**Background**

We sell small drones online under our own brand. Customers want a ducted micro FPV quadcopter that they can race through the house or a calm garden, flying by live video in goggles. These craft hit walls daily, and many returns are for shipping damage or one dead motor. Owners already have 3.8 V, 300 mAh cells with PH2.0 plugs (6.5 x 11 x 48 mm, 8 g each).

**Goals**

- 75 mm between diagonally opposite rotor axes.
- Peak thrust at least four times the flying weight.
- 0.06 h (3.6 minutes) of mixed flying per charge at 7.6 V nominal. Novices should also be able to fly more gently on one cell.
- Camera angle set by hand anywhere from 15 to 60 degrees up, and held in flight.
- Live 5.8 GHz video at 25 or 200 mW.
- Coloured lights that a following pilot can see.
- An owner can change a motor without soldering.
- Retail price near US$110, with a direct cost under US$50.

**Constraints**

- At most 110 x 110 mm, and 60 mm high with aerials.
- At most 55 g with cells.
- It must bear a 20 N thumb push on its top or on a propeller hub, and a 1 m drop onto a hard floor.
- Common spares must fit: control boards on the 25.5 mm square pattern, and 14 x 14 mm cameras with M2 side threads.
- Settings are changed over micro-USB without opening the craft. The largest plug grip is 10.6 x 8.5 mm.
- Use is at 0 to 40 °C, dry or damp, not in rain.
- Volume is 30,000 a year.
- The maker is a hobby-electronics factory with a board line and hand assembly. It has local suppliers for machining, sheet metal, composites, plastics, printing, castings, springs and packaging.

## Design

### What the weight limit asks of each rotor

At the 55 g limit, four times the weight is 2.16 N, or 0.54 N a rotor. A 75 mm diagonal puts the axes 53 mm apart.

Ideal power is T^1.5/√(2ρA). For 0.54 N that is 7.2 W with a 40 mm propeller and 9.3 W with a 31 mm one. A rotor this small turns about half its shaft power into useful flow, so the motor must give about 14 W or 19 W.

An 0803 outrunner wound for 15,000 rpm/V gives 0.64 mN·m per ampere. At 6 A and 43,000 rpm that is 3.84 mN·m x 4,503 rad/s = 17 W. It drives the 40 mm propeller and falls short with the 31 mm one.

A much larger propeller would close the gap between the ducts. At 45 mm over the lip, the ducts leave 8 mm between them, and the battery wires need that space.

I expect 0.6 N a rotor at 6 A. Hover at 49 g takes 0.12 N, a fifth of that, at about 1.4 A or 0.9 mN·m. The motor bears 2.5 A, or 1.6 mN·m, for a whole flight. Two bronze bushes guide the shaft, and a washer and clip under the lower bush carry the thrust. Two rotors turn each way, so their torques cancel.

### One moulding instead of a plate with rings

A carbon plate with four separate ducts is stiff, but it adds pieces, screws and assembly time, which work against the cost aim. At 30,000 a year, one injection-moulded frame spreads its tool cost well. It joins ducts, motor seats, board posts, battery holder and light clips.

The material is PP, which is light and bends in a crash. The frame weighs about 6.7 g; in polycarbonate, a third denser, it would gain over 2 g.

The duct walls are 0.85 mm thick. Blade tips run about 1 mm from the wall and just below the rim. Each motor hangs on four struts that slope down from the ring. A 20 N push on a hub gives each strut 5 N, or 5/sin 28° = 10.6 N along it. Over about 2.1 x 1.5 mm that is some 3 MPa, with bending on top.

### Two cells upright under the rotors' edges

Laid flat side by side, the cells would reach about 5 mm under the front rotor discs and block their flow. Standing on edge they reach 0.8 mm, at the price of 4.5 mm in height, which the limit allows.

They slide in from behind over two hoops, up to a stop under the front arch. A 4 mm foam pad, squeezed by 1.5 mm, grips them without a latch, though too weakly for a drop on the tail.

A silicone band therefore runs double behind both cells, just above their plugs, from a hook on one side of the rear hoop to a hook on the other. The hooks lie lower than the band's rear, so its own pull seats it on hooks and plugs. I estimate that it pulls with 6 N at rest, and with 15 N once the cells have moved 15 mm aft. Each hook then bears about 8 N, or 8 x 1.1/0.59 = 15 MPa in its tongue.

The hoops and the deck above the cells alternate along the craft. The two halves of the mould can therefore form the bay without slides, which keeps the largest tool cheap. The band's hooks are open below, so the lower half forms them. Faces where the halves slide shut on each other lean 3 degrees.

The USB socket faces down into the bay. An 11.4 mm wide notch in the rear hoop passes the plug. The band and the cells must come off first. USB feeds only the 3.3 V regulator, so it cannot turn the motors.

### Boards that survive a knock

The flight controller is 28.5 mm square on the 25.5 mm pattern, turned 45 degrees so that its corners point between the ducts. Silicone dampers hold it and shield the gyro from motor vibration. It carries four 5 A speed controllers with a 6 A peak.

The 5 V rail feeds camera, transmitter, lights and logic: 0.1 + 0.5 + 0.4 + 0.3 = 1.3 A from a 2 A converter. A step-up stage ahead of it keeps the rail alive on one cell.

The transmitter takes up to 2.5 W. I give it its own board under the vented canopy, away from the gyro, and it can be replaced alone. Three frame posts pass through it into the canopy and locate both. The canopy presses it onto the dampers.

Its aerial reaches 36.2 mm from a foot at z 26. Upright it would end at 62 mm, over the limit. Leaning back to 50 degrees above level, it ends at 54 mm.

All three boards are FR4. The light bar carries five addressable LEDs facing aft and snaps into clips on the rear ducts, so it needs no screws.

### A camera angle held by friction

A fixed wedge gives one angle. A geared tilt adds mass and parts for a setting made by hand between flights. Two M2 screws instead pass through the canopy's cheeks and the pod into the camera's own threads, and clamp the stack.

Camera and pod weigh about 4.2 g, with their centre of mass less than 10 mm from the pivot, so at rest they ask for at most 4.2 g x 9.81 x 10 mm = 0.41 mN·m. I estimate 20 to 60 mN·m of friction. The stops lie at 6 and 76 degrees. Nylon patches keep the screws from loosening; liquid thread lock could crack the ABS camera case.

Canopy and pod are moulded in PP, and both need side actions in their tools. Those tools are small.

### Propellers that press on

A screwed hub needs a threaded shaft and a tiny nut, which is easily lost at a propeller change. The propeller grips the plain shaft with three crush flats, 0.91 mm across. Peak torque asks for 3.84 mN·m/0.5 mm = 7.7 N at the shaft's surface.

PA6 is tough and flows into blades 0.7 mm thick at the tip. It also takes up water, so propellers are conditioned before fitting. Pressing one on takes an estimated 60 N. That is three times what the struts are meant for, so the motor is backed from below.

### Wires, assembly and repair

Each motor has three twisted wires and a plug under the controller. Soldered leads would save the plug, but then every dead motor needs an iron or a return. Silicone beads hold the camera, transmitter and battery wires just above their joints.

1. Press in the foam, and screw each motor down with three M1.4 screws from below.
2. Lower the controller, with its dampers and soldered wires, over the posts. Fit the front screw and plug in the motors.
3. Snap in the light bar, bring the transmitter in from aft and plug it in.
4. Thread the canopy over the aerial and drive three screws.
5. Fit the pod with its camera, then the propellers, the cells and the band.

To change a motor, the owner pulls its propeller, one plug and three screws. The canopy stays on.

### Check against the brief

- **Rotor diagonal, 75 mm:** met, 74.95 mm.
- **Size:** met, 98 x 98 mm over the duct lips, of 110 x 110 mm, and 54 mm to the aerial's tip, of 60 mm.
- **Mass:** met, 49 g with cells, of 55 g.
- **Thrust:** to be tested. I expect 2.4 N against 0.48 N of weight, five times. The motors then draw 24 A, exactly the cells' 80C limit, and the 5 V rail adds about 1 A, so full throttle is for seconds only. That is 1 A more than the cells may give, and overloaded cells can burn. The controller, which reads the current at its shunt, is therefore set to cap the total at 24 A; 23/24 x 2.4 = 2.3 N then remains, 4.8 times the weight.
- **Flight time:** to be tested. 0.06 h at an average of 4 A from the cells uses 240 of 300 mAh. At part throttle the cells give less current than flows in the four windings together.
- **One cell:** to be tested, above all the 5 V rail when the cell sags to 3.5 V. It needs a jumper plug in the other battery socket, to be packed loose in the box; the plug isn't in the model yet.
- **Camera angle:** range met, 6 to 76 degrees for the 15 to 60 asked. Hold in flight and in a crash is to be tested.
- **Video power:** to be tested, with the transmitter's heat.
- **Rear lights:** met, five LEDs facing aft.
- **Motor change without soldering:** met.
- **Spares:** met for the 14 mm camera. Other boards on the 25.5 mm pattern are to be tested: there is room for 29.2 mm square, but tall sockets must miss the deck, 2.7 mm below the board.
- **USB:** to be tested with the largest plug grip, which clears the front edge of its notch by only 0.15 mm. If it rubs, the notch must reach further forward. The cells must be out.
- **Owners' cells:** met, two of 6.5 x 11 x 48 mm fit the bay, which gives each 7.25 mm in width and 11.5 mm in height and is open behind.
- **20 N push and 1 m drop:** to be tested, above all a drop on the tail. Even stopping over 100 mm takes 1,000/100 = 10 g, and with foam alone a cell may slip from about 4 g. If the craft stops dead, the cells bring 0.016 kg x 9.81 x 1 m = 0.16 J. The band takes up (6 + 15)/2 N x 15 mm = 0.16 J, and the plugs reach the ducts' rear edge only after 20 mm.
- **0 to 40 °C and damp air:** to be tested, above all the propellers' grip.
- **30,000 a year:** to be tested on the assembly line.
- **Cost:** not costed. The one-piece frame, its tool without slides, the snap-in light bar and the bought motors serve it. Quotes for all pieces and assembly must show a direct cost under US$50 before a price near US$110 can stand.
- **Shipping damage:** not shown. The packaging must still be designed, and dropped with a craft inside.

Some weak spots stay open. The battery and motor plugs run above their steady ratings of 2 A and 1 A, for flights of a few minutes. The motors need a plug rated for their current, and the client must say whether the cells' plug may change too. There is no fuse, and a short after a crash could start a fire. A fuse must go into the battery's red wire, unless the client decides otherwise; I have no answer yet. Either way, a leaflet in the box must tell owners to pull both battery plugs after a hard crash, and never to fly without the band. With the foam's friction alone, I estimate that a cell may slip out aft from about 4 g. A cell thrown out could be crushed and burn, so the band holds both from behind. The foam's grip must be tried on first samples, and the band's pull in tail-first drops. An owner who fits a propeller without backing the motor can overload the struts, so the box must also hold a support for the motor, which has yet to be drawn.

The first sale waits for those drops, and for these open points.

design.py (build123d, millimetres) builds the pieces and their assembly, and ends with product, the parts list, where each made piece names the folder of its shop programs. Its other words: bodies: what moves as one, the first standing still; joins: how the copies of a body hold; joints: a tree, each at 0 in the pose drawn; holds_by: the pair that keeps a setting, or hand, or load; stops: copies that meet at the end of a range; cables: drawn only; order: each copy with the way it comes from, and how far; show: about six seconds of the product at work; in_place: wound, tied or threaded where it sits; yearly: how many are made in a year; spec: the ratings, loads, sizes and flows of such a product; drives: what moves each axis; tools: tool points with their payload; balances: it walks, flies, swims or balances. Part 1 of 2:

FILE: design.py
"""75 mm ducted FPV quadcopter for two cells. The nose points to -y, the port side to +x."""

import functools
import math

from build123d import *


# ---------------------------------------------------------------- Layout
ARM = 26.5                      # motor axes, from the middle
BOARD_PITCH = 25.5              # whoop mounting square, turned 45 degrees
POST = BOARD_PITCH / math.sqrt(2)
DRAFT = 0.7
LEAN = math.tan(math.radians(DRAFT))
SHUT_OFF = 3                    # the lean of edges along which the halves of a mould shut on each other
SHUT = math.tan(math.radians(SHUT_OFF))
TILT = 30                       # the camera looks up by this much
PIVOT_Y, PIVOT_Z = -10.4, 31.1
# Side, end, sense of turning from above, angle of a blade's trailing tip
ROTORS = {"front left": (1, -1, 1, -5), "rear left": (1, 1, -1, 18), "rear right": (-1, 1, 1, 21), "front right": (-1, -1, -1, 37)}

# ---------------------------------------------------------------- Frame
RIM_Z, DUCT_Z = 21.5, 14.7
LIP_R, LIP_W, LIP_H = 22.5, 0.6, 0.4
FLARE_Z, FLARE_R = 19.8, 21.95
THROAT_R, THROAT_Z, DUCT_WALL = 20.8, 16.2, 0.85
MID_WALL_R = THROAT_R + DUCT_WALL / 2
SEAT_R, SEAT_Z, SEAT_TOP = 5.2, 6.2, 7.9
STRUT_TOP = 16.9                # where a strut's upper face meets the duct
STRUT_EDGE = [(3.6, 3.3), (6, 1.65), (9, 1.1), (12, 1.1), (15, 1.5), (17.5, 2.4), (19.2, 4.2), (20.1, 7.4)]
FORK_EYE = [(13.8, 0), (20.1, -2.1), (20.1, 2.1)]
MOTOR_PCD, MOTOR_HOLE, MOTOR_RECESS, MOTOR_RECESS_H = 6.6, 1.5, 2.7, 0.3    # 08-size motor mount, 3 x M1.4
SEAT_BORE, SEAT_SLOT, SEAT_SLOT_R = 2.8, 1.1, 4.0
BRIDGE_AT, BRIDGE_R, BRIDGE_Z, RIB = 36.4, 14, 17.3, 1.05
ARCH_AT, ARCH_R, ARCH_Z, ARCH_BLEND, FLANGE_Z = 28.2, 4.8, 18.7, 1.3, 20.4
RIB_Z, CROSS_RIB, SHOULDER_Z, SHOULDER_D = 14.9, 1.6, 16.7, 4.2
RIB_FOOT = POST + SHOULDER_D / 2 + 0.5
SADDLE = [(4.2, SHOULDER_Z), (5, RIM_Z + 0.1)]                          # half the upper edge of a cross rib
RIB_SLOPE = [(RIB_FOOT, SHOULDER_Z), (ARCH_AT - RIB - 0.2, RIM_Z)]      # the upper edge of a sloping rib
POST_D, POST_TIP, POST_TOP, POST_FOOT, PILOT_D, PILOT_DEPTH = 2.6, 2.4, 23.9, 0.3, 0.9, 4.8          # inside the dampers
SPIGOT_TOP, SPIGOT_HOLE = 25.4, 2.5     # three posts go on through the transmitter into the canopy, and locate both
WELLS = [(POST, 0), (-POST, 0), (0, POST)]
HOLDER_W, HOOP_T, HOOP_FROM, HOOP_TO = 17.3, 0.9, 7.2, 11.5
RAMP_L, RAMP_H = 1.6, 0.55          # on each hoop's rear edge, it lifts the nose of an entering cell
BAY_W, DECK_T, DECK_Z = 15.4, 0.8, 14.4     # the deck lies between the motor plugs
DECK_TOP = DECK_Z + DECK_T
LEDGE_Y, GUARD_Z = 5.8, 12.4        # two ledges shut the foam pad in; they and the USB socket's guard are the bay's roof
GUARD_X, GUARD_Y, GUARD_T = 4.5, 13.1, 0.9
STOP_Y, STOP_Z = -27.2, 8.9         # the cells' front stop hangs under the front arch
DIVIDER_T, DIVIDER_H = 0.9, 2.2     # between the two cells, on each hoop
HOOK_X, HOOK_T, HOOK_Y, HOOK_L = 9.95, 1.1, 7.9, 1.8        # a tongue outside each wall of the rear hoop takes the cells' band
HOOK_Z, HOOK_ROOF = 5, 7.6
USB_Y, USB_ROOM = 13.9, (11.4, 8.8)     # the largest micro-B grip, 10.6 x 8.5, comes up past the rear hoop
HOLDER_SIDE = [(0, 9), (6, 9), (6.7, 6.7), (HOOP_FROM, 0), (HOOP_TO, 0), (12.1, 4), (13.5, 7), (15.8, 10.4), (16.8, DUCT_Z + 0.3),
               (16.8, RIM_Z), (11.6, RIM_Z), (11.6, DECK_TOP), (0, DECK_TOP)]
BOARD_ROOM = 29.2               # clear square for the flight controller
BAR_Y, BAR_T, BAR_L, BAR_Z, BAR_H = 45.2, 1.0, 26.8, 17.7, 4.3
CLIP_FROM, CLIP_WALL, CLIP_PLAY = 9.9, 0.85, 0.1
BEAD_UP, BEAD_R, BEAD_BITE = 2.2, 0.75, 0.5         # a bead in each clip snaps into a notch in the bar's end
BEAD_X = BAR_L / 2 + BEAD_R - BEAD_BITE

# ---------------------------------------------------------------- Canopy
SKIRT_Z, SHOULDER, SKIN = 23.9, 27.3, 0.8
# Height, then half the plan: nose root, cheek, front flank, wing tip (front, rear), rear flank (two), tail (two)
CANOPY = [
    (SKIRT_Z, (9.4, -12.9), (11.4, -10.2), (15.8, -6.7), (22.6, -5.2), (23.4, 4.8), (15.6, 7.6), (8.9, 12.9), (6.0, 19.5), (4.8, 28)),
    (SHOULDER, (9.2, -12.7), (11.2, -9.9), (15.5, -6.4), (22.4, -4.8), (23.1, 4.4), (15.3, 7.3), (8.7, 12.7), (5.8, 19.4), (4.6, 28)),
    (29.2, (8.7, -12.3), (10.7, -9.3), (14.6, -5.9), (20.5, -3.3), (20.8, 3.1), (14.3, 7.0), (8.4, 12.3), (5.7, 19.3), (4.5, 28)),
    (31.2, (8.1, -11.4), (9.9, -8.5), (12.8, -5.5), (16.9, -2.9), (17.0, 2.9), (12.4, 7.0), (7.8, 11.9), (5.6, 19.2), (4.4, 28)),
    (33.2, (7.2, -10), (8.8, -7.5), (10.6, -5.3), (13.1, -3.0), (13.1, 3.3), (10.1, 7.2), (7.0, 11.7), (5.5, 19.1), (4.3, 28)),
    (35.2, (6, -8), (7.1, -6.2), (8.3, -4.6), (9.7, -2.7), (9.7, 3.9), (8.1, 7.5), (6.4, 11.8), (5.4, 19), (4.2, 28)),
    (37.6, (4.6, -6.6), (5.5, -5.3), (6.3, -4), (7.1, -2.4), (7.1, 4.3), (6.6, 7.8), (6.0, 12), (5.25, 19), (4.05, 28)),
    (41.4, (3.5, -6), (4.2, -5), (5, -3.8), (5.8, -2.2), (5.8, 4.5), (5.7, 8), (5.5, 12), (5.0, 19), (3.8, 28)),
]
WING_CORNER = 1.1
TAIL_END = 26.2
ROOF_LINE = [(-16, 40.6), (2.7, 39.9), (8.7, 38.9), (13.3, 37.6), (16.3, 35), (20.4, 33.1), (24.4, 31), (25.5, 29.9), (TAIL_END - 0.2, 28.2)]
ROOF_CROWN = 6                  # the roof's arc drops this far at 24 to each side
CHEEK_X, CHEEK_T = 9.3, 1.0     # at the pivot's height
CHEEK_SIDE, CHEEK_CORNER = [(-13.2, SKIRT_Z), (-12.7, 32.9), (-5.4, 34), (-2, 34), (-2, SKIRT_Z)], 1.5
CRADLE_X, CRADLE_W = 8.45, 3.2  # a seat inside each cheek holds the pod's boss at the pivot
OPENING = [(CHEEK_X, -18), (CHEEK_X, 0.5), (7.7, 2.7), (5.7, 2.7)]
VISOR_Y = -0.3
REAR_ARCH = [(5.8, 21.5), (7.4, 26.5), (17.3, 26.5), (21.2, 21.5)]
FRONT_ARCH = [(-4.7, 23), (-6.2, 26.2), (-7.2, 25.9), (-9.6, 24.6), (-10.6, 23)]
SILL_Z = 27.9
WING_WINDOWS = [[(11.2, -5.6), (14.3, -4.2), (15.2, -5.9), (12.4, -7.9)], [(16.2, -3.7), (19.2, -2.8), (19.6, -4.1), (16.6, -5.2)],
                [(17.6, 3.5), (21, 2.4), (21.4, 3.8), (18, 5.2)], [(10.1, 8.0), (16.1, 4.0), (16.9, 5.7), (11.6, 9.4)],
                [(6.9, 12.2), (9.1, 8.8), (10.7, 10.1), (8.2, 13.1)]]
ROOF_EYE = [(1.1, 2.6), (4.8, 3.4), (5, 7), (4.6, 10.6), (1.1, 6.6)]
TAIL_SLOT = [(3.2, 12.6), (4.9, 12.6), (4.1, 24.2), (2.8, 24.2)]
WELL_D, WELL_Z, WELL_FLOOR, SCREW_HOLE = 4.2, 24.7, 26.2, 1.4
GUTTER_W, GUTTER_Z = 3.6, 28
SCOOP_Y, SCOOP_D, SCOOP_Z = 12.6, 4.6, 35.6
ANTENNA_SLOT = (3.9, 3.4)       # the coaxial lead leans aside in it while the rear screw is driven
SPINE_RIB = [(6.2, 6.2), (12.6, 3.4), (12.9, 4.1), (6.2, 7.3)]
PIVOT_HOLE = 2.1

# ---------------------------------------------------------------- Camera pod, along its optical axis z, from the pivot
# z, half width, top, bottom, corner radius above and below: two rows for the sleeve round the camera, the rest for the nose
POD = [(-7.1, 8.1, 8.1, -8.1, 2, 2), (1.8, 7.9, 7.9, -7.9, 2, 2),
       (1.8, 7.9, 7.9, -7.3, 2, 2), (6, 7.35, 7.1, -7.2, 5, 2.4), (9, 6.9, 6.9, -7.15, 6.4, 2.9), (12.4, 6.6, 6.8, -7.1, 6.4, 3.6)]
POD_NOTCH = [(1.8, -9), (1.8, -6.8), (-1.5, -6.7), (-7.2, -3.2), (-7.2, -9)]     # z, y: the sleeve is open below, and its sides hook under the camera's corners
POD_FACE = [(9.2, 10.2), (4.8, 8.6), (0.7, 8.2), (-2.8, 8.7), (-5.2, 10.1), (-6.8, 11.5), (-8.8, 12)]
CHIN_Z, CHIN_SWEEP = 11.4, 4.2
LENS_BORE = 11.6
POD_PANEL = [(7.7, 3.4), (0.6, 3), (-0.7, 3.6), (-1.9, 7), (2, 6.8), (6.2, 5.6)]
POD_STRAKES = [(4.3, -3.7, 4), (4.6, -5, 3)]                # z, y, length
POD_RELIEF = 0.65
POD_VENT = [(0.7, -2), (4.3, -2), (3.6, 1.8), (2.1, 4.7), (0.7, 4.3)]
BOSS_D, BOSS_X = 4.6, CHEEK_X - 0.1
POD_RIB_Y, POD_RIB_W, POD_RIB_GRIP, POD_RIB_STEP = 3.6, 0.8, 0.04, 0.7      # four ribs grip the camera, and a step in each stops it

# ---------------------------------------------------------------- Propeller, from the hub's underside
PROP_D, BLADES, PROP_Z = 40, 4, 17.3
HUB_D, HUB_SHOULDER, HUB_H, HUB_TOP_D, HUB_WALL = 8.8, 6.7, 9.1, 3.4, 0.9
HUB_BOSS_D, PROP_BORE, PROP_BORE_H = 2.8, 1.1, 5.6
PROP_GRIP, PROP_GRIP_FROM = 0.91, 1     # three crush flats in the bore grip the 1 mm shaft; pressed on once the nylon is conditioned, with the motor backed
ARROW_R, ARROW_W, ARROW_H, ARROW_ARC = 2.8, 0.5, 0.2, 60        # two raised arrows on the dome tell the two kinds apart
# Radius, trailing edge (y, z), leading edge (y, z), camber, greatest thickness
BLADE = [(2, -1.9, 0.5, 3.0, 5.2, 0.55, 1.1), (4.2, -1.6, 0.55, 4.6, 5.3, 0.7, 1.0), (7.3, -1.2, 0.7, 6.2, 5.2, 0.8, 0.9), (11.2, -0.7, 1.0, 6.7, 4.6, 0.7, 0.8),
         (15.3, -0.3, 1.4, 6.2, 3.9, 0.5, 0.75), (18.2, -0.1, 1.75, 5.2, 3.4, 0.3, 0.7), (20.2, 0, 2.0, 3.6, 3.0, 0.15, 0.7)]
BLADE_SHUT_OFF = 5                      # along the chord; that leaves over 3 degrees square to the swept edges
BLADE_EDGE, BLADE_POINTS = 0.3, 12

# ---------------------------------------------------------------- 0803 motor, from its seat
BELL_D, BELL_Z, SLEEVE_TOP, SLEEVE_WALL = 10.5, 3.1, 7.1, 0.4
MOTOR_H = PROP_Z - SEAT_TOP
FLANGE_T, TUBE_D, TUBE_H, BUSH_D, BUSH_H = 1.6, 3.0, 6.9, 2.0, 1.5
STATOR_D, STATOR_Z, STATOR_H, TEETH, TOOTH_W, MAGNETS, AIR_GAP = 8, 3.6, 3, 9, 0.7, 12, 0.15
SHAFT_D, SHAFT_FROM, SHAFT_TO, GROOVE_D, CLIP_T = 1.0, -0.5, 14.4, 0.7, 0.25
LEAD_R, LEAD_Z = 4.6, 2.0       # where the three wires leave the winding

# ---------------------------------------------------------------- Boards, in their own planes
FC_SIZE, FC_T, FC_Z = 28.5, 1.0, 17.9
EAR_R, EAR_MOUTH, DAMPER_D, DAMPER_TIP, DAMPER_NECK = 2.8, 1.8, 5.0, 4.4, 3.4
DAMPER_SQUEEZE = 0.4            # its free length is this much more than its post's
SOCKET_OUT, SOCKET_ALONG = 11.8, 6.2
# Motor sockets under the controller: x, y and the direction of their row of pins
MOTOR_SOCKETS = {"front left": (SOCKET_ALONG, -SOCKET_OUT, 180), "rear left": (SOCKET_OUT, -SOCKET_ALONG, 270),
                 "rear right": (-SOCKET_ALONG, SOCKET_OUT, 0), "front right": (-SOCKET_OUT, SOCKET_ALONG, 90)}
PIN_PITCH, PIN_HOLE, WIRE_PITCH, WIRE_HOLE, BATTERY_HOLE = 1.25, 0.5, 1.2, 0.5, 1.6
# Where wires are soldered to the controller
BATTERY_PADS = [(8, -5.6), (5.1, -8.6)]
CAMERA_PADS = [(0.3 - k * WIRE_PITCH, 5.6) for k in range(3)]
VTX_PADS = [(-0.3 - k * WIRE_PITCH, 4.3) for k in range(4)]
LED_PADS = [(5.8 + k * WIRE_PITCH, 13.2) for k in range(3)]
AERIAL_PAD = (-9.4, 5.4)
THIN, THICK = 0.6, 1.3          # 30 AWG and 22 AWG, over the insulation
RELIEF_H = 1.0                  # silicone round the wires that move
VTX_T, VTX_EAR, VTX_FRONT, VTX_NOTCH = 0.8, 2.1, 2.6, 9.6
VTX_SOCKET = (-6.4, 4.6)        # its mouth, on top and facing forward, so that it is plugged with the board in place
BIN = [(-BAR_L / 2, 0), (-2.9, 0), (-2.5, -1.8), (2.4, -1.8), (2.8, 0), (BAR_L / 2, 0), (BAR_L / 2, BAR_H), (3.7, BAR_H), (3.1, 8), (0.8, 7.6),
       (0.3, 8.1), (-2.2, 7.6), (-2.7, 7), (-5.1, 6.2), (-4.5, BAR_H), (-BAR_L / 2, BAR_H)]
LEDS, LED_Y, LED_SOCKET_Y = (-8.3, -5.2, 0, 5.2, 8.3), 2.1, 0.8

# ---------------------------------------------------------------- Connectors, camera, antennas, cells
PICO_BODY, PICO_NOSE, PICO_GRIP = (5.5, 3.2, 4.2), (4.5, 2.2, 3), (5.5, 3.2, 1.5)     # 1.25 mm pitch, three ways
SH_BODY, SH_NOSE, SH_GRIP = (6, 2.9, 4.25), (5, 1.9, 3.2), (7, 2.8, 1.8)             # JST SH, 1.0 mm pitch, four ways
PH_BODY, PH_NOSE, PH_GRIP = (5.9, 4.8, 6), (4.7, 3.5, 4.5), (5.8, 4.5, 2.4)          # JST PH, 2.0 mm pitch, two ways
PLUG_FIT, KEY_W, KEY_H = 0.02, 0.6, 0.3                                              # a rib keys each plug
CAMERA_W, CAMERA_BACK, CAMERA_FRONT, CAMERA_PLUG_Y = 14, -6.4, 1.8, -3.5             # nano camera, 14 x 14, M2 side threads
LENS_D, LENS_FROM, LENS_TO, LENS_TOP, BARREL_D, PUPIL_D = 11.2, 6.2, 9.0, 10.1, 7, 2.6
INSERT_D, INSERT_L, SENSOR_Z = 3, 3.3, -3.1                                          # the camera's brass M2 inserts
ANTENNA_FOOT, ANTENNA_RISE, COAX_D, COAX_L, WHIP_D, WHIP_L = 4.2, 50, 1.4, 24.2, 0.9, 12
# The receiver's aerial, a quarter wave at 2.4 GHz, rises from its pad and curves aft under the canopy's roof
AERIAL_D, AERIAL_BENDS = 0.45, [(0, 0, 11.6), (1.7, 5.8, 14.6), (6.5, 9.8, 19.1), (6.5, 15.3, 17.6)]
CELL_W, CELL_H, CELL_L = 6.5, 11, 48                                                 # two 651148 cells side by side
CELL_REAR = STOP_Y + CELL_L
FOAM, SKIVE = (16, 12.2, 4), (2.5, 1.8)                                              # under the deck, squeezed 1.5 by the cells
# The cells' band as stretched: half its plan, half the slit between its two strands, and its side view
BAND = [(0, CELL_REAR + 2.1), (9.1, CELL_REAR + 2.1), (10.95, 15.95), (12.15, 10.3), (12.15, 7.4), (11.65, 6.9), (9.35, 6.9), (8.85, 7.4),
        (8.85, 15.6), (7.5, CELL_REAR), (0, CELL_REAR)]
BAND_SLIT = [(0, CELL_REAR + 1.1), (8.35, CELL_REAR + 1.1), (9.95, 15.75), (11.15, 10.2), (11.15, 7.95), (9.85, 7.95), (9.85, 15.7),
             (8.27, CELL_REAR + 1), (0, CELL_REAR + 1)]
BAND_SIDE = [(6, 5.4), (10.5, 5.4), (20.3, 9.1), (24, 9.1), (24, 11.3), (20.3, 11.3), (10.5, HOOK_ROOF), (6, HOOK_ROOF)]


def both_sides(half):
    """A closed outline from its right half."""
    return [*half, *[(-x, y) for x, y in reversed(half) if x]]


def polygon(points, radius=0):
    """A face through the points that looks up whichever way they run, with rounded corners."""
    area = sum(a[0] * b[1] - a[1] * b[0] for a, b in zip(points, [*points[1:], points[0]]))
    with BuildSketch() as face:
        Polygon(*(points if area > 0 else points[::-1]), align=None)
        if radius:
            fillet(face.vertices(), radius)
    return face.sketch


def inset(points, by):
    """An open anticlockwise run of points, moved inward."""
    line = [Vector(*p) for p in points]
    normals = [(b - a).normalized().rotate(Axis.Z, 90) for a, b in zip(line, line[1:])]
    moved = [p + (m + n) * (by / (1 + m.dot(n))) for p, m, n in zip(line, [normals[0], *normals], [*normals, normals[-1]])]
    return [(p.X, p.Y) for p in moved]


def drafted_box(x0, x1, y0, y1, z0, z1, opening, lean_x=LEAN, lean_y=LEAN):
    """A block that has these sizes at z0, and widens (1) or narrows (-1) toward z1."""
    grow = 2 * opening * abs(z1 - z0)
    with BuildPart() as block:
        for z, more in ((z0, 0), (z1, grow)):
            with BuildSketch(Plane.XY.offset(z)):
                with Locations(((x0 + x1) / 2, (y0 + y1) / 2)):
                    Rectangle(x1 - x0 + more * lean_x, y1 - y0 + more * lean_y)
        loft(ruled=True)
    return block.part


def turned(profile):
    """A round part from its half section, as (radius, height) points."""
    with BuildPart() as part:
        with BuildSketch(Plane.XZ):
            add(polygon(profile))
        revolve(axis=Axis.Z)
    return part.part


UP = (Align.CENTER, Align.CENTER, Align.MIN)
DUCTS = [Pos(sx * ARM, sy * ARM) * Rot(0, 0, math.degrees(math.atan2(sy, sx)) - 45) for sx, sy, _, _ in ROTORS.values()]


# ================================================================ Frame
def strut_plan():
    """A strut seen from above: it narrows from the seat, then forks toward the duct."""
    with BuildSketch() as strut:
        with BuildLine():
            edge = Spline(*STRUT_EDGE)
            other = Spline(*[(x, -y) for x, y in STRUT_EDGE])
            Polyline(edge @ 1, (LIP_R, 0.3 * LIP_R), (LIP_R, -0.3 * LIP_R), other @ 1)
            Polyline(edge @ 0, (1, 0), other @ 0)
        make_face()
        add(polygon(FORK_EYE, 0.55), mode=Mode.SUBTRACT)
    return strut.sketch


@functools.cache
def duct():
    """One duct with its four forked struts and the motor seat; a screw lies on the outward diagonal."""
    strut = strut_plan()
    with BuildPart() as part:
        with BuildSketch(Plane.XZ):
            add(polygon([(0, SEAT_Z), (SEAT_R - 0.2, SEAT_Z), (MID_WALL_R, DUCT_Z + 0.1), (MID_WALL_R, STRUT_TOP), (SEAT_R + 0.2, SEAT_TOP), (0, SEAT_TOP)]))
        revolve(axis=Axis.Z)
        with BuildSketch():
            Circle(SEAT_R)
            with PolarLocations(0, 4):
                add(strut)
        extrude(amount=RIM_Z, dir=(0, 0, 1), mode=Mode.INTERSECT)
        with BuildSketch(Plane.XZ):
            with BuildLine():
                inner = Polyline((THROAT_R + DUCT_WALL, DUCT_Z), (THROAT_R, DUCT_Z), (THROAT_R, THROAT_Z), (FLARE_R - DUCT_WALL - 0.05, FLARE_Z - 0.3))
                TangentArc(inner @ 1, (LIP_R - LIP_W, RIM_Z), tangent=inner % 1)
                Polyline((LIP_R - LIP_W, RIM_Z), (LIP_R, RIM_Z), (LIP_R, RIM_Z - LIP_H))
                outer = Line(inner @ 0, (FLARE_R, FLARE_Z))
                TangentArc(outer @ 1, (LIP_R, RIM_Z - LIP_H), tangent=outer % 1)
            make_face()
        revolve(axis=Axis.Z)
        with BuildSketch():
            Circle(SEAT_BORE / 2)
            with PolarLocations(MOTOR_PCD / 2, 3, 45):
                Circle(MOTOR_HOLE / 2)
            with PolarLocations(SEAT_SLOT_R / 2, 3, 225):
                SlotOverall(SEAT_SLOT_R, SEAT_SLOT)
        extrude(amount=SEAT_TOP, mode=Mode.SUBTRACT)
        with PolarLocations(MOTOR_PCD / 2, 3, 45):
            Cylinder(MOTOR_RECESS / 2, SEAT_Z + MOTOR_RECESS_H, align=UP, mode=Mode.SUBTRACT)
    return part.part


def duct_bore(floor):
    """All that lies inside the middle of a duct's wall, above a floor given as (radius, height) points."""
    with BuildPart() as part:
        with BuildSketch(Plane.XZ):
            add(polygon([*floor, (FLARE_R - DUCT_WALL / 2, FLARE_Z), (LIP_R - LIP_W / 2, RIM_Z - LIP_H / 2), (LIP_R - LIP_W / 2, RIM_Z + 1), (0, RIM_Z + 1)]))
        revolve(axis=Axis.Z)
    return part.part


def bowed_rib(apex, radius, sweep, bottom):
    """A rib that bows inward between two ducts, its outer face at apex."""
    thinner = 1.7 * LEAN * (RIM_Z - bottom)
    with BuildPart() as part:
        with BuildSketch(Plane.XZ):
            add(polygon([(radius, RIM_Z), (radius + thinner, bottom), (radius + RIB - thinner, bottom), (radius + RIB, RIM_Z)]))
        revolve(axis=Axis.Z, revolution_arc=2 * sweep)
    return Pos(0, apex + radius) * Rot(0, 0, -90 - sweep) * part.part


def rib_blanks(bottom):
    """The cross rib and the sloping rib of the rear post, before their profiles are cut."""
    return (drafted_box(-7, 7, POST - CROSS_RIB / 2, POST + CROSS_RIB / 2, RIM_Z, bottom, -1),
            drafted_box(-RIB / 2, RIB / 2, POST + 1, ARCH_AT - RIB / 2, RIM_Z, bottom, -1))


def under_sloping_rib():
    with BuildPart() as part:
        with BuildSketch(Plane.YZ):
            add(polygon([(RIB_FOOT + 0.6, RIB_Z), (ARCH_AT, RIB_Z), (ARCH_AT, ARCH_Z + 0.6)]))
        extrude(amount=1, both=True)
    return part.part


def web():
    """What joins two neighbouring ducts: bridge, arch, two ribs and the shoulder of a post."""
    cross, sloping = rib_blanks(RIB_Z)
    with BuildPart() as part:
        add([bowed_rib(BRIDGE_AT, BRIDGE_R, 48, DUCT_Z + 0.3), cross, sloping])
        with BuildSketch(Plane.XZ.offset(-BRIDGE_AT)):
            with BuildLine():
                ThreePointArc((-9, DUCT_Z), (0, BRIDGE_Z), (9, DUCT_Z))
                Line((-9, DUCT_Z), (9, DUCT_Z))
            make_face()
        extrude(amount=6, both=True, mode=Mode.SUBTRACT)
        with BuildSketch(Plane.XZ.offset(-POST)):
            add(polygon(both_sides(SADDLE)))
        extrude(amount=SHOULDER_D / 2 + 0.5, both=True, mode=Mode.SUBTRACT)
        with BuildSketch(Plane.YZ):
            add(polygon([*RIB_SLOPE, (RIB_FOOT, RIM_Z)]))
        extrude(amount=1, both=True, mode=Mode.SUBTRACT)
        add(under_sloping_rib(), mode=Mode.SUBTRACT)
        add(bowed_rib(ARCH_AT, ARCH_R, 64, ARCH_Z))
        with BuildSketch(Plane.XY.offset(FLANGE_Z)):        # a flange behind the arch blends it into rib and ducts
            with Locations((0, ARCH_AT)):
                Rectangle(11, 2 * (RIB + ARCH_BLEND))
            with Locations((0, ARCH_AT + ARCH_R)):
                Circle(ARCH_R + RIB / 2, mode=Mode.SUBTRACT)
            with Locations((0, ARCH_AT - RIB - 2)), GridLocations(5, 0, 2, 1):
                RectangleRounded(5 - RIB, 4, ARCH_BLEND, mode=Mode.SUBTRACT)
        extrude(amount=RIM_Z - FLANGE_Z)
        with Locations((0, POST, RIB_Z)):
            Cylinder(SHOULDER_D / 2, SHOULDER_Z - RIB_Z, align=UP)
    return part.part


def hoop_cores():
    """The room above each hoop, which the upper half of the mould forms; a low divider stands in it."""
    with BuildPart() as cores:
        for front, rear in ((HOOP_FROM, HOOP_TO), (-HOOP_TO, -HOOP_FROM)):
            add(drafted_box(-BAY_W / 2, BAY_W / 2, front, rear, HOOP_T, RIM_Z + 1, 1, lean_y=SHUT))
            with BuildSketch(Plane.YZ):
                add(polygon([(rear - RAMP_L, HOOP_T), (rear - SHUT * RAMP_H, HOOP_T - RAMP_H), (rear, HOOP_T)]))
            extrude(amount=BAY_W / 2, both=True)
        add(drafted_box(-DIVIDER_T / 2, DIVIDER_T / 2, -20, 20, 0, HOOP_T + DIVIDER_H, -1), mode=Mode.SUBTRACT)
    return cores.solids()


def holder_blank():
    """The holder's two side walls as plain slabs."""
    with BuildPart() as part:
        add(drafted_box(-HOLDER_W / 2, HOLDER_W / 2, -18, 18, 0, RIM_Z + 1, 1))
        half = BAY_W / 2 + LEAN * DECK_Z
        for y0, y1 in ((-20, -HOOP_TO), (-HOOP_FROM, HOOP_FROM), (HOOP_TO, 20)):
            add(drafted_box(-half, half, y0 - SHUT * HOOP_T, y1 + SHUT * HOOP_T, 0, RIM_Z + 1, -1, lean_y=SHUT), mode=Mode.SUBTRACT)
        add(hoop_cores(), mode=Mode.SUBTRACT)
    return part.part


def usb_notch():
    with BuildPart() as part:
        for z in (0, HOOP_T + DIVIDER_H + 0.5):
            with BuildSketch(Plane.XY.offset(z)):
                with Locations((0, USB_Y)):
                    RectangleRounded(USB_ROOM[0] + 2 * LEAN * z, USB_ROOM[1] + 2 * LEAN * z, 1.2)
        loft(ruled=True)
    return part.part


def guard_rails():
    """A rail on each side of the USB socket, from the side wall to the rear cross rib; its front leans with the room above the hoop."""
    wall = HOLDER_W / 2 - 0.4
    with BuildPart() as part:
        with BuildSketch(Plane.XY.offset(GUARD_Z)):
            add(polygon([(GUARD_X, HOOP_TO), (wall, HOOP_TO), (wall, GUARD_Y), (GUARD_X + GUARD_T, GUARD_Y), (GUARD_X + GUARD_T, POST - 0.1), (GUARD_X, POST - 0.1)]))
            mirror(about=Plane.YZ)
        extrude(amount=DECK_TOP - GUARD_Z, dir=(0, 0, 1))
        add(hoop_cores(), mode=Mode.SUBTRACT)
    return part.part


def usb_guard():
    """The rails and a bevelled sill under the rear cross rib: they keep the cells 0.6 below the socket's rim."""
    with BuildPart() as part:
        with BuildSketch(Plane.YZ):
            add(polygon([(POST - 0.6, GUARD_Z), (POST - 0.1, GUARD_Z), (POST + 0.6, GUARD_Z + 0.7), (POST + 0.6, DECK_TOP), (POST - 0.6, DECK_TOP)]))
        extrude(amount=GUARD_X + GUARD_T, both=True)
        add(guard_rails())
    return part.part


def cell_stop():
    """The front arch carried down between the ducts; its flanks are gussets."""
    with BuildPart() as part:
        for z, width, depth in ((STOP_Z, 9.2, 1.4), (DUCT_Z, 11.2, 3.2), (FLANGE_Z, 11.3, 3.35)):
            with BuildSketch(Plane.XY.offset(z)):
                with Locations((0, STOP_Y + LEAN * (z - STOP_Z))):
                    Rectangle(width, depth, align=(Align.CENTER, Align.MAX))
        loft(ruled=True)
        with Locations((0, -ARCH_AT - ARCH_R, STOP_Z)):
            Cone(ARCH_R + 0.27, ARCH_R + 0.15, FLANGE_Z - STOP_Z, align=UP, mode=Mode.SUBTRACT)
    return part.part


def band_hooks():
    """A tongue outside each wall of the rear hoop, open below, so that the lower half of the mould forms it."""
    with BuildPart() as part:
        add(drafted_box(HOLDER_W / 2 - 0.35, HOOK_X + HOOK_T, HOOK_Y, HOOK_Y + HOOK_L, HOOK_Z, DECK_TOP, 1))
        add(drafted_box(HOLDER_W / 2 - 1, HOOK_X, HOOK_Y - 1, HOOK_Y + HOOK_L + 1, HOOK_Z - 1, HOOK_ROOF, -1), mode=Mode.SUBTRACT)
        mirror(about=Plane.YZ)
    return part.part


def deck():
    """The bay's roof with its two ledges; its ends lean with the rooms above the hoops."""
    end = [(HOOP_FROM - SHUT * (z - HOOP_T), z) for z in (GUARD_Z, DECK_TOP)]
    with BuildPart() as part:
        with BuildSketch(Plane.YZ):
            add(polygon(both_sides([(LEDGE_Y, DECK_Z), (LEDGE_Y + LEAN * (DECK_Z - GUARD_Z), GUARD_Z), *end])))
        extrude(amount=BAY_W / 2 + 0.5, both=True)
    return part.part


def board_room():
    """The room for the flight controller, above the deck."""
    return Rot(0, 0, 45) * drafted_box(-BOARD_ROOM / 2, BOARD_ROOM / 2, -BOARD_ROOM / 2, BOARD_ROOM / 2, DECK_TOP, RIM_Z + 1, 1, SHUT, SHUT)


def holder():
    """Two side walls, two hoops and a deck: the cells slide in from behind, up to the stop."""
    with BuildPart() as part:
        add(holder_blank())
        with BuildSketch(Plane.YZ):
            add(polygon(both_sides(HOLDER_SIDE)))
        extrude(amount=HOLDER_W, both=True, mode=Mode.INTERSECT)
        add(deck())
        add(usb_notch(), mode=Mode.SUBTRACT)
        add(board_room(), mode=Mode.SUBTRACT)
        add([usb_guard(), cell_stop(), band_hooks()])
    return part.part


def clip_slots():
    """The slots that take the ends of the LED bar."""
    return [drafted_box(*sorted((side * (CLIP_FROM - 1), side * (BAR_L / 2 + CLIP_PLAY))), BAR_Y, BAR_Y + BAR_T + CLIP_PLAY, BAR_Z, RIM_Z + 1, 1) for side in (1, -1)]


def clip_windows():
    """The openings through which the lower half of the mould forms the beads."""
    grown = LEAN * BEAD_UP
    return [drafted_box(*sorted((side * (BAR_L / 2 - 1), side * (BAR_L / 2 + CLIP_PLAY + grown))), BAR_Y - grown, BAR_Y + BAR_T + CLIP_PLAY + grown,
                        BAR_Z + BEAD_UP, BAR_Z - 2, 1) for side in (1, -1)]


def post(top):
    """A post with a flared foot, a chamfered tip and a countersunk pilot hole."""
    r, tip, pilot = POST_D / 2, POST_TIP / 2, PILOT_D / 2
    return turned([(0, SHOULDER_Z), (r + POST_FOOT, SHOULDER_Z), (r, SHOULDER_Z + POST_FOOT), (tip, top - 0.3), (tip - 0.15, top), (pilot + 0.2, top), (pilot + 0.03, top - 0.2),
                   (pilot - 0.02, top - PILOT_DEPTH), (0, top - PILOT_DEPTH)])


def make_frame():
    with BuildPart() as frame:
        with PolarLocations(0, 4):
            add(web())
        add(holder())
        for side in (1, -1):
            add(drafted_box(*sorted((side * CLIP_FROM, side * 15.6)), BAR_Y - CLIP_WALL, BAR_Y + BAR_T + CLIP_WALL, RIM_Z, BAR_Z - CLIP_WALL, -1))
        add([*clip_slots(), *clip_windows()], mode=Mode.SUBTRACT)
        with Locations((0, BAR_Y + BAR_T / 2, BAR_Z + BEAD_UP)), GridLocations(2 * BEAD_X, 0, 2, 1):
            Cylinder(BEAD_R, BAR_T + CLIP_WALL, rotation=(90, 0, 0))
        with Locations(*DUCTS):
            add(duct_bore([(0, -1), (THROAT_R + 0.1, -1), (MID_WALL_R, DUCT_Z + 0.5)]), mode=Mode.SUBTRACT)
            add(duct())
        with Locations(*WELLS):
            add(post(SPIGOT_TOP))
        with Locations((0, -POST)):
            add(post(POST_TOP))
    return frame.part


# ================================================================ Canopy
def canopy_section(row, wall, z):
    """The canopy's plan at one height: a smooth curve on each side, its wing tip softly cornered."""
    plan, poles = [Vector(*p) for p in inset(row[1:], wall)], []
    for k, p in enumerate(plan):
        if k in (3, 4):
            poles += [p + (plan[k - 1] - p).normalized() * WING_CORNER, p, p + (plan[k + 1] - p).normalized() * WING_CORNER]
        else:
            poles.append(p)
    knots = [0] * 3 + list(range(len(poles) - 2)) + [len(poles) - 3] * 3
    with BuildSketch(Plane.XY.offset(z)) as section:
        with BuildLine():
            port = BSpline([(p.X, p.Y) for p in poles], knots, 3)
            starboard = BSpline([(-p.X, p.Y) for p in reversed(poles)], knots, 3)
            Line(port @ 1, starboard @ 0)
            Line(starboard @ 1, port @ 0)
        make_face()
    return section.sketch.face()


@functools.cache
def canopy_body(wall=0.0):
    """The canopy as a solid; with a wall, the room inside it."""
    drop = 0.75 * wall
    line = inset([(TAIL_END, SKIRT_Z), *ROOF_LINE[::-1]], wall * 1.05)
    with BuildPart() as body:
        loft([canopy_section(CANOPY[0], wall, SKIRT_Z - bool(wall)), canopy_section(CANOPY[1], wall, SHOULDER - drop)], ruled=True)
        loft([canopy_section(row, wall, row[0] - drop) for row in CANOPY[1:]])
        for x in (-24, 0, 24):
            with BuildSketch(Plane.YZ.offset(x)):
                with Locations((0, -ROOF_CROWN * bool(x))):
                    add(polygon([(line[0][0] + 0.15, 20), *line[1:], (line[-1][0], 20)]))
        loft(mode=Mode.INTERSECT)
    return body.part


def cheek():
    """The port cheek, which carries the camera's pivot."""
    with BuildPart() as part:
        add(drafted_box(CHEEK_X - 1, CHEEK_X + CHEEK_T + LEAN * (PIVOT_Z - SKIRT_Z), -16, 0, SKIRT_Z, 36, -1))
        with BuildSketch(Plane.YZ) as side:
            add(polygon(CHEEK_SIDE))
            fillet(side.vertices().sort_by(Axis.X)[1], CHEEK_CORNER)
        extrude(amount=2 * CHEEK_X, mode=Mode.INTERSECT)
    return part.part


def pod_opening():
    """The fork between the cheeks, which ends in the visor."""
    with BuildPart() as part:
        for z in (SKIRT_Z, 42):
            grow = LEAN * (z - PIVOT_Z)
            half = [(x + grow, y + grow) for x, y in OPENING]
            other = [(-x, y) for x, y in half]
            with BuildSketch(Plane.XY.offset(z)):
                with BuildLine():
                    Polyline(*other[::-1], *half)
                    ThreePointArc(half[-1], (0, VISOR_Y + grow), other[-1])
                make_face()
        loft(ruled=True)
    return part.part


def cradle_bay():
    """The front of the pod's opening, back to the leaning rear faces of the cradles."""
    rear = PIVOT_Y + CRADLE_W / 2 - SHUT * (PIVOT_Z - SKIRT_Z)
    with BuildPart() as part:
        add(pod_opening())
        add(drafted_box(-2 * CHEEK_X, 2 * CHEEK_X, -20, rear, SKIRT_Z, 42, 1, lean_y=SHUT), mode=Mode.INTERSECT)
    return part.part


def cradles():
    """A rib inside each cheek, hollowed on top for the pod's boss."""
    with BuildPart() as part:
        add(drafted_box(CRADLE_X, CHEEK_X + 1, PIVOT_Y - CRADLE_W / 2, PIVOT_Y + CRADLE_W / 2, PIVOT_Z, SKIRT_Z, 1))
        with Locations((CHEEK_X, PIVOT_Y, PIVOT_Z)):
            Cylinder(BOSS_D / 2 + 0.03, 4, rotation=(0, 90, 0), mode=Mode.SUBTRACT)
        mirror(about=Plane.YZ)
        add(cradle_bay(), mode=Mode.INTERSECT)
    return part.part


@functools.cache
def canopy_hull():
    """The outside: body, cheeks, and a rib down each side of the turret."""
    with BuildPart() as spine:
        with BuildSketch(Plane.XY.offset(SHOULDER + 2)):
            add(polygon(SPINE_RIB))
            mirror(about=Plane.YZ)
        extrude(amount=9, dir=(0, 0, 1))
        add(Pos(0, 0, 0.4) * canopy_body(), mode=Mode.INTERSECT)
    with BuildPart() as hull:
        add(canopy_body())
        add([cheek(), cheek().mirror(Plane.YZ), spine.part])
    return hull.part


def canopy_bosses():
    """What stands inside the shell: three screw wells with sockets for the posts, the gutter, and the antenna's scoop with its funnel."""
    with BuildPart() as part:
        with Locations(*[(x, y, WELL_Z) for x, y in WELLS]):
            Cone(WELL_D / 2 + SKIN - 0.1, WELL_D / 2 + SKIN + 0.1, 15, align=UP)
        add(drafted_box(-GUTTER_W / 2 - SKIN, GUTTER_W / 2 + SKIN, POST, TAIL_END + 2, GUTTER_Z - SKIN, 40, 1))
        with Locations((0, SCOOP_Y, SCOOP_Z - SKIN)):
            Cone(SCOOP_D / 2 + SKIN - 0.2, SCOOP_D / 2 + SKIN, 6, align=UP)
            Cone(SCOOP_D / 2, ANTENNA_SLOT[1] / 2 - 0.1, 0.5, align=UP, mode=Mode.SUBTRACT)
        with Locations(*WELLS):
            add(turned([(0, WELL_Z), (SPIGOT_HOLE / 2 + 0.3, WELL_Z), (SPIGOT_HOLE / 2, WELL_Z + 0.3), (SPIGOT_HOLE / 2, SPIGOT_TOP), (0, SPIGOT_TOP)]), mode=Mode.SUBTRACT)
    return part.part


def canopy_openings():
    """All that is sunk in from above: the pod's opening, windows, wells, gutter and antenna hole."""
    with BuildPart() as part:
        add(pod_opening())
        add(cradles(), mode=Mode.SUBTRACT)
        for sill, outlines, radius in ((SILL_Z, WING_WINDOWS, 0.4), (SILL_Z + 2, [TAIL_SLOT], 0.4), (SCOOP_Z + 0.6, [ROOF_EYE], 0.7)):
            with BuildSketch(Plane.XY.offset(sill)):
                for outline in outlines:
                    add(polygon(outline, radius))
                    add(polygon([(-x, y) for x, y in outline], radius))
            extrude(amount=42 - sill, dir=(0, 0, 1))
        with Locations(*[(x, y, WELL_FLOOR) for x, y in WELLS]):
            Cone(WELL_D / 2 - 0.05, WELL_D / 2 + 0.15, 42 - WELL_FLOOR, align=UP)
        with Locations(*[(x, y, SPIGOT_TOP) for x, y in WELLS]):
            Cylinder(SCREW_HOLE / 2, 1, align=UP)
        add(drafted_box(-GUTTER_W / 2, GUTTER_W / 2, POST, TAIL_END + 2, GUTTER_Z, 42, 1))
        with Locations((0, SCOOP_Y, SCOOP_Z)):
            Cone(SCOOP_D / 2 - 0.2, SCOOP_D / 2, 42 - SCOOP_Z, align=UP)
        with BuildSketch(Plane.XY.offset(SCOOP_Z - SKIN - 0.2)):
            with Locations((0, SCOOP_Y)):
                SlotOverall(*ANTENNA_SLOT, rotation=90)
        extrude(amount=SKIN + 0.4)
    return part.part


def canopy_arches():
    """The arches in the skirt, for air and wires."""
    with BuildPart() as part:
        with BuildSketch(Plane.YZ):
            add(polygon(REAR_ARCH, 1.3))
            add(polygon(FRONT_ARCH))
        extrude(amount=26, both=True)
    return part.part


def pivot_pin(start, length):
    with BuildPart() as part:
        with BuildSketch(Plane.YZ.offset(start)):
            with Locations((PIVOT_Y, PIVOT_Z)):
                Circle(PIVOT_HOLE / 2)
        extrude(amount=length)
    return part.part


@functools.cache
def canopy_room():
    """The hollow under the shell with the arches, less what hangs in it."""
    with BuildPart() as part:
        add(canopy_body(SKIN))
        add(cradles(), mode=Mode.SUBTRACT)
        add(canopy_arches())
        add(canopy_bosses(), mode=Mode.SUBTRACT)
    return part.part


def make_canopy():
    with BuildPart() as canopy:
        add(canopy_hull())
        add(canopy_room(), mode=Mode.SUBTRACT)
        add(canopy_openings(), mode=Mode.SUBTRACT)
        add(pivot_pin(-12, 24), mode=Mode.SUBTRACT)
    return canopy.part


# ================================================================ Camera pod
@functools.cache
def pod_body(wall=0.0):
    """The pod as a solid, with its hollow face and pointed chin; with a wall, the room inside it."""
    sections = []
    for k, (z, half, top, bottom, upper, lower) in enumerate(POD):
        with BuildSketch(Plane.XY.offset(z - (k == 0 and wall > 0))) as section:
            with Locations((0, (top + bottom) / 2)):
                Rectangle(2 * (half - wall), top - bottom - 2 * wall)
            fillet(section.vertices().group_by(Axis.Y)[-1], upper - wall)
            fillet(section.vertices().group_by(Axis.Y)[0], lower - wall)
        sections.append(section.sketch.face())
    with BuildPart() as body:
        loft(sections[:2], ruled=True)
        loft(sections[2:])
        with BuildSketch(Plane.YZ):
            with BuildLine():
                face = Spline(*[(y, z - 1.2 * wall) for y, z in POD_FACE])
                Polyline(face @ 0, (POD_FACE[0][0], 15), (POD_FACE[-1][0], 15), face @ 1)
            make_face()
        extrude(amount=10, both=True, mode=Mode.SUBTRACT)
        with BuildSketch(Plane.XZ):
            with BuildLine():
                chin = ThreePointArc((-9, CHIN_Z - CHIN_SWEEP - wall), (0, CHIN_Z - wall), (9, CHIN_Z - CHIN_SWEEP - wall))
                Polyline(chin @ 0, (-9, 15), (9, 15), chin @ 1)
            make_face()
        extrude(amount=11, both=True, mode=Mode.SUBTRACT)
    return body.part


@functools.cache
def pod_hull():
    """The outside: body, raised panels and strakes, and the pivot bosses."""
    with BuildPart() as relief:
        with BuildSketch(Plane.YZ.offset(4.9)):
            add(polygon([(y, z) for z, y in POD_PANEL], 0.5))
            for z, y, length in POD_STRAKES:
                with Locations((y, z)):
                    SlotOverall(length, 0.7, rotation=90)
        extrude(amount=4.3)
        add(Pos(POD_RELIEF, POD_RELIEF / 2, 0) * pod_body(), mode=Mode.INTERSECT)
        with BuildSketch(Plane.YZ.offset(BOSS_X - 2)):
            Circle(BOSS_D / 2)
        extrude(amount=2)
        chamfer(relief.faces().sort_by(Axis.X)[-1].edges(), 0.3)
    with BuildPart() as hull:
        add([pod_body(), relief.part, relief.part.mirror(Plane.YZ)])
    return hull.part


def pod_room():
    """The hollow, less the ribs and a land behind each pivot boss: the screws clamp the camera through solid plastic."""
    half = CAMERA_W / 2
    with BuildPart() as room:
        add(pod_body(SKIN))
        for side in (1, -1):
            add(drafted_box(*sorted((side * (half + 0.1), side * CHEEK_X)), -BOSS_D / 2, BOSS_D / 2, -BOSS_D / 2, 6, 1), mode=Mode.SUBTRACT)
            for y in (POD_RIB_Y, -POD_RIB_Y - POD_RIB_W):
                for proud, end, opening in ((POD_RIB_GRIP, -2, -1), (POD_RIB_STEP, POD[-1][0], 1)):
                    add(drafted_box(*sorted((side * (half - proud), side * CHEEK_X)), y, y + POD_RIB_W, CAMERA_FRONT, end, opening), mode=Mode.SUBTRACT)
    return room.part


def pod_vents():
    with BuildPart() as part:
        with BuildSketch(Plane.XZ.offset(-5.6)):
            add(polygon(POD_VENT, 0.5))
            add(polygon([(-x, z) for x, z in POD_VENT], 0.5))
        extrude(amount=4, dir=(0, 1, 0))
    return part.part


def pod_notch():
    with BuildPart() as part:
        with BuildSketch(Plane.YZ):
            add(polygon([(y, z) for z, y in POD_NOTCH]))
        extrude(amount=CHEEK_X, both=True)
    return part.part


def pod_lens_bore():
    with BuildPart() as part:
        with Locations((0, 0, 6.5)):
            Cylinder(LENS_BORE / 2, 6.5, align=UP)
    return part.part


def make_pod():
    with BuildPart() as pod:
        add(pod_hull())
        add(pod_room(), mode=Mode.SUBTRACT)
        add([pod_vents(), pod_notch(), pod_lens_bore()], mode=Mode.SUBTRACT)
        Cylinder(PIVOT_HOLE / 2, 2 * CHEEK_X + 1, rotation=(0, 90, 0), mode=Mode.SUBTRACT)
    return pod.part


# ================================================================ Propellers
def camber_line(row, along, lift=0.0):
    """A point of a blade's section: along runs from the trailing to the leading edge, lift from the lower (-1) to the upper face (1)."""
    _, y0, z0, y1, z1, camber, thick = row
    bow = 4 * along * (1 - along)
    full = (1 - (1 - along) ** 14) * math.sqrt(max(1 - along ** 16, 0))     # a tapered tail and a round nose
    return y0 + (y1 - y0) * along, z0 + (z1 - z0) * along + camber * bow + lift * (BLADE_EDGE + (thick - BLADE_EDGE) * full) / 2


def blade():
    stations = [(1 - math.cos(math.pi * k / BLADE_POINTS)) / 2 for k in range(BLADE_POINTS + 1)]
    with BuildPart() as part:
        for row in BLADE:
            with BuildSketch(Plane.YZ.offset(row[0])):
                with BuildLine():
                    upper, lower = (Spline(*[camber_line(row, along, lift) for along in stations]) for lift in (1, -1))
                    Line(upper @ 0, lower @ 0)
                    Line(upper @ 1, lower @ 1)
                make_face()
        loft()
        Cylinder(PROP_D / 2, HUB_H, align=UP, mode=Mode.INTERSECT)
    return part.part


@functools.cache
def under_blade():
    """All that lies under a blade's camber line, widening downward: the hub's draft turns round there."""
    lean = math.tan(math.radians(BLADE_SHUT_OFF))
    with BuildPart() as part:
        for row in BLADE:
            past = 0.2 / (row[3] - row[1])
            with BuildSketch(Plane.YZ.offset(row[0])):
                with BuildLine():
                    top = Spline(*[camber_line(row, -past + (1 + 2 * past) * k / 6) for k in range(7)])
                    tail, nose = top @ 0, top @ 1
                    Polyline(tail, (tail.X - lean * (tail.Y + 1), -1), (nose.X + lean * (nose.Y + 1), -1), nose)
                make_face()
        loft()
    return part.part


def hub_hollow():
    """The cored-out ring in the hub, and the bore for the shaft."""
    inner, boss, bore, roof = HUB_D / 2 - HUB_WALL, HUB_BOSS_D / 2, PROP_BORE / 2, HUB_H - HUB_WALL - 0.2
    with BuildPart() as part:
        with BuildSketch(Plane.XZ):
            add(polygon([(boss - 0.05, 0), (inner, 0), (inner - 0.1, HUB_SHOULDER - 0.3), (boss + 0.6, roof - 0.2), (boss + 0.1, roof - 0.2)]))
            add(polygon([(0, 0), (bore + 0.25, 0), (bore + 0.02, 0.3), (bore + 0.01, PROP_GRIP_FROM - 0.2), (PROP_GRIP / 2 - 0.03, PROP_GRIP_FROM + 0.1), (0, PROP_GRIP_FROM + 0.1)]))
        revolve(axis=Axis.Z)
        with BuildSketch():
            Circle(PROP_BORE / 2)
            RegularPolygon(PROP_GRIP / 2, 3, major_radius=False, mode=Mode.INTERSECT)
        extrude(amount=PROP_BORE_H)
    return part.part

def hub_arrows(hub):
    """Two curved arrows that stand a little proud of the dome."""
    with BuildSketch() as arrow:
        SlotArc(CenterArc((0, 0), ARROW_R, 0, -ARROW_ARC), ARROW_W)
        add(polygon([(ARROW_R - 1.2 * ARROW_W, -0.1), (ARROW_R + 1.2 * ARROW_W, -0.1), (ARROW_R - 0.2, 2.4 * ARROW_W)]))
    with BuildPart() as part:
        with BuildSketch(Plane.XY.offset(HUB_SHOULDER)):
            with PolarLocations(0, 2):
                add(arrow.sketch)
        extrude(amount=HUB_H - HUB_SHOULDER + ARROW_H)
        add(Pos(0, 0, ARROW_H) * hub, mode=Mode.INTERSECT)
    return part.part


@functools.cache
def propeller_solid():
    """Hub and blades of the anticlockwise propeller, not yet cored out."""
    with BuildPart() as skin:
        with PolarLocations(0, BLADES):
            add(under_blade())
        Cone(HUB_D / 2 - 0.1, HUB_D / 2, HUB_SHOULDER, align=UP, mode=Mode.SUBTRACT)
    with BuildPart() as prop:
        with BuildSketch(Plane.XZ):
            with BuildLine():
                Polyline((HUB_TOP_D / 2, HUB_H), (0, HUB_H), (0, 0), (HUB_D / 2 + 0.07, 0), (HUB_D / 2, HUB_SHOULDER))
                RadiusArc((HUB_TOP_D / 2, HUB_H), (HUB_D / 2, HUB_SHOULDER), 4.6)
            make_face()
        revolve(axis=Axis.Z)
        add(hub_arrows(prop.part))
        add(skin.part, mode=Mode.SUBTRACT)
        with PolarLocations(0, BLADES):
            add(blade())
    return prop.part


def make_propeller_ccw():
    with BuildPart() as prop:
        add(propeller_solid())
        add(hub_hollow(), mode=Mode.SUBTRACT)
    return prop.part


def make_propeller_cw():
    with BuildPart() as prop:
        add(make_propeller_ccw())
        mirror(about=Plane.XZ, mode=Mode.REPLACE)
    return prop.part


# ================================================================ Boards
CORNERS = [(sx * BOARD_PITCH / 2, sy * BOARD_PITCH / 2) for sx in (1, -1) for sy in (1, -1)]


def socket_pins(name):
    """Where the three pins of a motor's socket pass through the controller."""
    x, y, angle = MOTOR_SOCKETS[name]
    return [(x + k * PIN_PITCH * math.cos(math.radians(angle)), y + k * PIN_PITCH * math.sin(math.radians(angle))) for k in (-1, 0, 1)]


def controller_outline():
    """A square with an ear at each corner, open outward so that the damper can be pushed in."""
    with BuildSketch() as outline:
        Rectangle(FC_SIZE, FC_SIZE)
        with Locations(*CORNERS):
            Circle(EAR_R)
        fillet(outline.vertices().filter_by(lambda v: abs(max(abs(v.X), abs(v.Y)) - FC_SIZE / 2) < 1e-3), 0.6)
        with Locations(*CORNERS):
            Circle(DAMPER_NECK / 2, mode=Mode.SUBTRACT)
        with PolarLocations(POST + EAR_R / 2 + 0.5, 4, 45):
            Rectangle(EAR_R + 1, EAR_MOUTH, mode=Mode.SUBTRACT)
    return outline.sketch


def make_flight_controller():
    with BuildPart() as board:
        with BuildSketch():
            add(controller_outline())
            with Locations(*[pin for name in MOTOR_SOCKETS for pin in socket_pins(name)]):
                Circle(PIN_HOLE / 2, mode=Mode.SUBTRACT)
            with Locations(*CAMERA_PADS, *VTX_PADS, AERIAL_PAD):
                Circle(WIRE_HOLE / 2, mode=Mode.SUBTRACT)
            with Locations(*BATTERY_PADS):
                Circle(BATTERY_HOLE / 2, mode=Mode.SUBTRACT)
        extrude(amount=FC_T)
    return board.part


def transmitter_outline():
    """A triangle over the side and rear posts, cut back in front for the camera."""
    tip = POST + VTX_EAR * math.sqrt(2)
    with BuildSketch() as outline:
        add(polygon(both_sides([(VTX_NOTCH, VTX_FRONT), (VTX_NOTCH + VTX_FRONT + VTX_EAR, -VTX_EAR), (tip + VTX_EAR, -VTX_EAR), (0, tip)])))
        fillet(outline.vertices().filter_by(lambda v: abs(v.X) > POST or v.Y > POST), VTX_EAR)
        fillet(outline.vertices().filter_by(lambda v: VTX_NOTCH - 0.1 < abs(v.X) < POST - 2), 1)
    return outline.sketch


def make_video_transmitter():
    with BuildPart() as board:
        with BuildSketch():
            add(transmitter_outline())
            with Locations(*WELLS):
                Circle(SPIGOT_HOLE / 2, mode=Mode.SUBTRACT)
        extrude(amount=VTX_T)
    return board.part


def led_bar_outline():
    """A strip with a lidded bin in its middle and a notch in each end."""
    with BuildSketch() as outline:
        add(polygon(BIN, 0.5))
        with Locations((BEAD_X, BEAD_UP), (-BEAD_X, BEAD_UP)):
            Circle(BEAD_R + CLIP_PLAY, mode=Mode.SUBTRACT)
    return outline.sketch


def make_led_bar():
    with BuildPart() as board:
        with BuildSketch():
            add(led_bar_outline())
        extrude(amount=BAR_T)
    return board.part


# ================================================================ Motor
def ring(outer, inner, z0, z1):
    return turned([(inner / 2, z0), (outer / 2, z0), (outer / 2, z1), (inner / 2, z1)])


def make_motor_base():
    with BuildPart() as base:
        with BuildSketch() as flange:
            Circle(2.5)
            with PolarLocations(MOTOR_PCD / 2 - 1, 3, 45):
                SlotCenterToCenter(2, 2.5)
            fillet(flange.vertices().filter_by(lambda v: Vector(v).length < 2.6), 0.8)
            with PolarLocations(MOTOR_PCD / 2, 3, 45):
                Circle(0.7, mode=Mode.SUBTRACT)
        extrude(amount=FLANGE_T)
        Cylinder(TUBE_D / 2 + 0.35, STATOR_Z, align=UP)
        Cylinder(TUBE_D / 2, TUBE_H, align=UP)
        Cylinder(BUSH_D / 2, TUBE_H, align=UP, mode=Mode.SUBTRACT)
        Cylinder(BUSH_D / 2 + 0.3, 2 * CLIP_T, align=UP, mode=Mode.SUBTRACT)
    return base.part


def make_stator():
    with BuildPart() as stator:
        with BuildSketch(Plane.XY.offset(STATOR_Z)):
            Circle(STATOR_D / 2)
            Circle(STATOR_D / 2 - 0.35, mode=Mode.SUBTRACT)
            with PolarLocations(STATOR_D / 2, TEETH, 180 / TEETH):
                Rectangle(1.5, 0.6, mode=Mode.SUBTRACT)
            with PolarLocations(STATOR_D / 3, TEETH):
                Rectangle(STATOR_D / 3 - 0.3, TOOTH_W)
            Circle(TUBE_D / 2 + 0.5)
            Circle(TUBE_D / 2, mode=Mode.SUBTRACT)
        extrude(amount=STATOR_H)
    return stator.part


def make_winding():
    """Nine coils, the wires that link them, and the sleeve where the leads come out."""
    with BuildPart() as coil:
        for r, width in ((TUBE_D / 2 + 0.55, 1.35), (STATOR_D / 2 - 0.55, 1.9)):
            with BuildSketch(Plane.YZ.offset(r)):
                with Locations((0, STATOR_Z + STATOR_H / 2)):
                    RectangleRounded(width, STATOR_H + width - TOOTH_W, (width - TOOTH_W) / 2)
        loft(ruled=True)
        with Locations((0, 0, STATOR_Z)):
            Box(STATOR_D, TOOTH_W, STATOR_H, align=UP, mode=Mode.SUBTRACT)
    with BuildPart() as winding:
        with PolarLocations(0, TEETH):
            add(coil.part)
        add(ring(6, 5, STATOR_Z - 0.8, STATOR_Z - 0.3))
        with Locations(Rot(0, 0, 225)):
            with Locations((2.6, 0, LEAD_Z + 0.2)):
                Box(0.8, 2, 1.4, align=(Align.MIN, Align.CENTER, Align.CENTER))
            with Locations((2.6, 0, LEAD_Z)):
                Box(LEAD_R - 2.6, 2.2, 1, align=(Align.MIN, Align.CENTER, Align.CENTER))
    return winding.part


def make_bush():
    return ring(BUSH_D, SHAFT_D + 0.03, 0, BUSH_H)


def make_shaft():
    r, groove = SHAFT_D / 2, GROOVE_D / 2
    return turned([(0, SHAFT_FROM), (r, SHAFT_FROM), (r, -0.05), (groove, -0.05), (groove, CLIP_T - 0.05), (r, CLIP_T - 0.05), (r, SHAFT_TO - 0.3), (r - 0.15, SHAFT_TO), (0, SHAFT_TO)])


def make_shaft_clip():
    with BuildPart() as clip:
        add(ring(2, GROOVE_D, -0.05, CLIP_T - 0.05))
        Box(2, GROOVE_D - 0.15, 1, align=(Align.MIN, Align.CENTER, Align.CENTER), mode=Mode.SUBTRACT)
    return clip.part


def make_thrust_washer():
    return ring(2.2, SHAFT_D + 0.05, CLIP_T - 0.05, 2 * CLIP_T - 0.05)


def make_bell_cap():
    r, inner = BELL_D / 2, BELL_D / 2 - SLEEVE_WALL
    with BuildPart() as cap:
        add(turned([(SHAFT_D / 2, TUBE_H + 0.05), (0.9, TUBE_H + 0.05), (1.2, MOTOR_H - 0.7), (inner - 0.8, MOTOR_H - 0.7), (inner - 0.3, MOTOR_H - 1.3),
                    (inner - 0.3, SLEEVE_TOP - 0.4), (inner, SLEEVE_TOP - 0.4), (inner, SLEEVE_TOP), (r, SLEEVE_TOP), (r, MOTOR_H - 1.1), (r - 0.7, MOTOR_H - 0.2),
                    (1.5, MOTOR_H - 0.2), (1.5, MOTOR_H), (SHAFT_D / 2, MOTOR_H)]))
        with Locations((0, 0, SLEEVE_TOP)), PolarLocations(2.8, 6):
            Cylinder(1.05, 3, align=UP, mode=Mode.SUBTRACT)
    return cap.part


def make_bell_sleeve():
    return ring(BELL_D, BELL_D - 2 * SLEEVE_WALL, BELL_Z, SLEEVE_TOP)
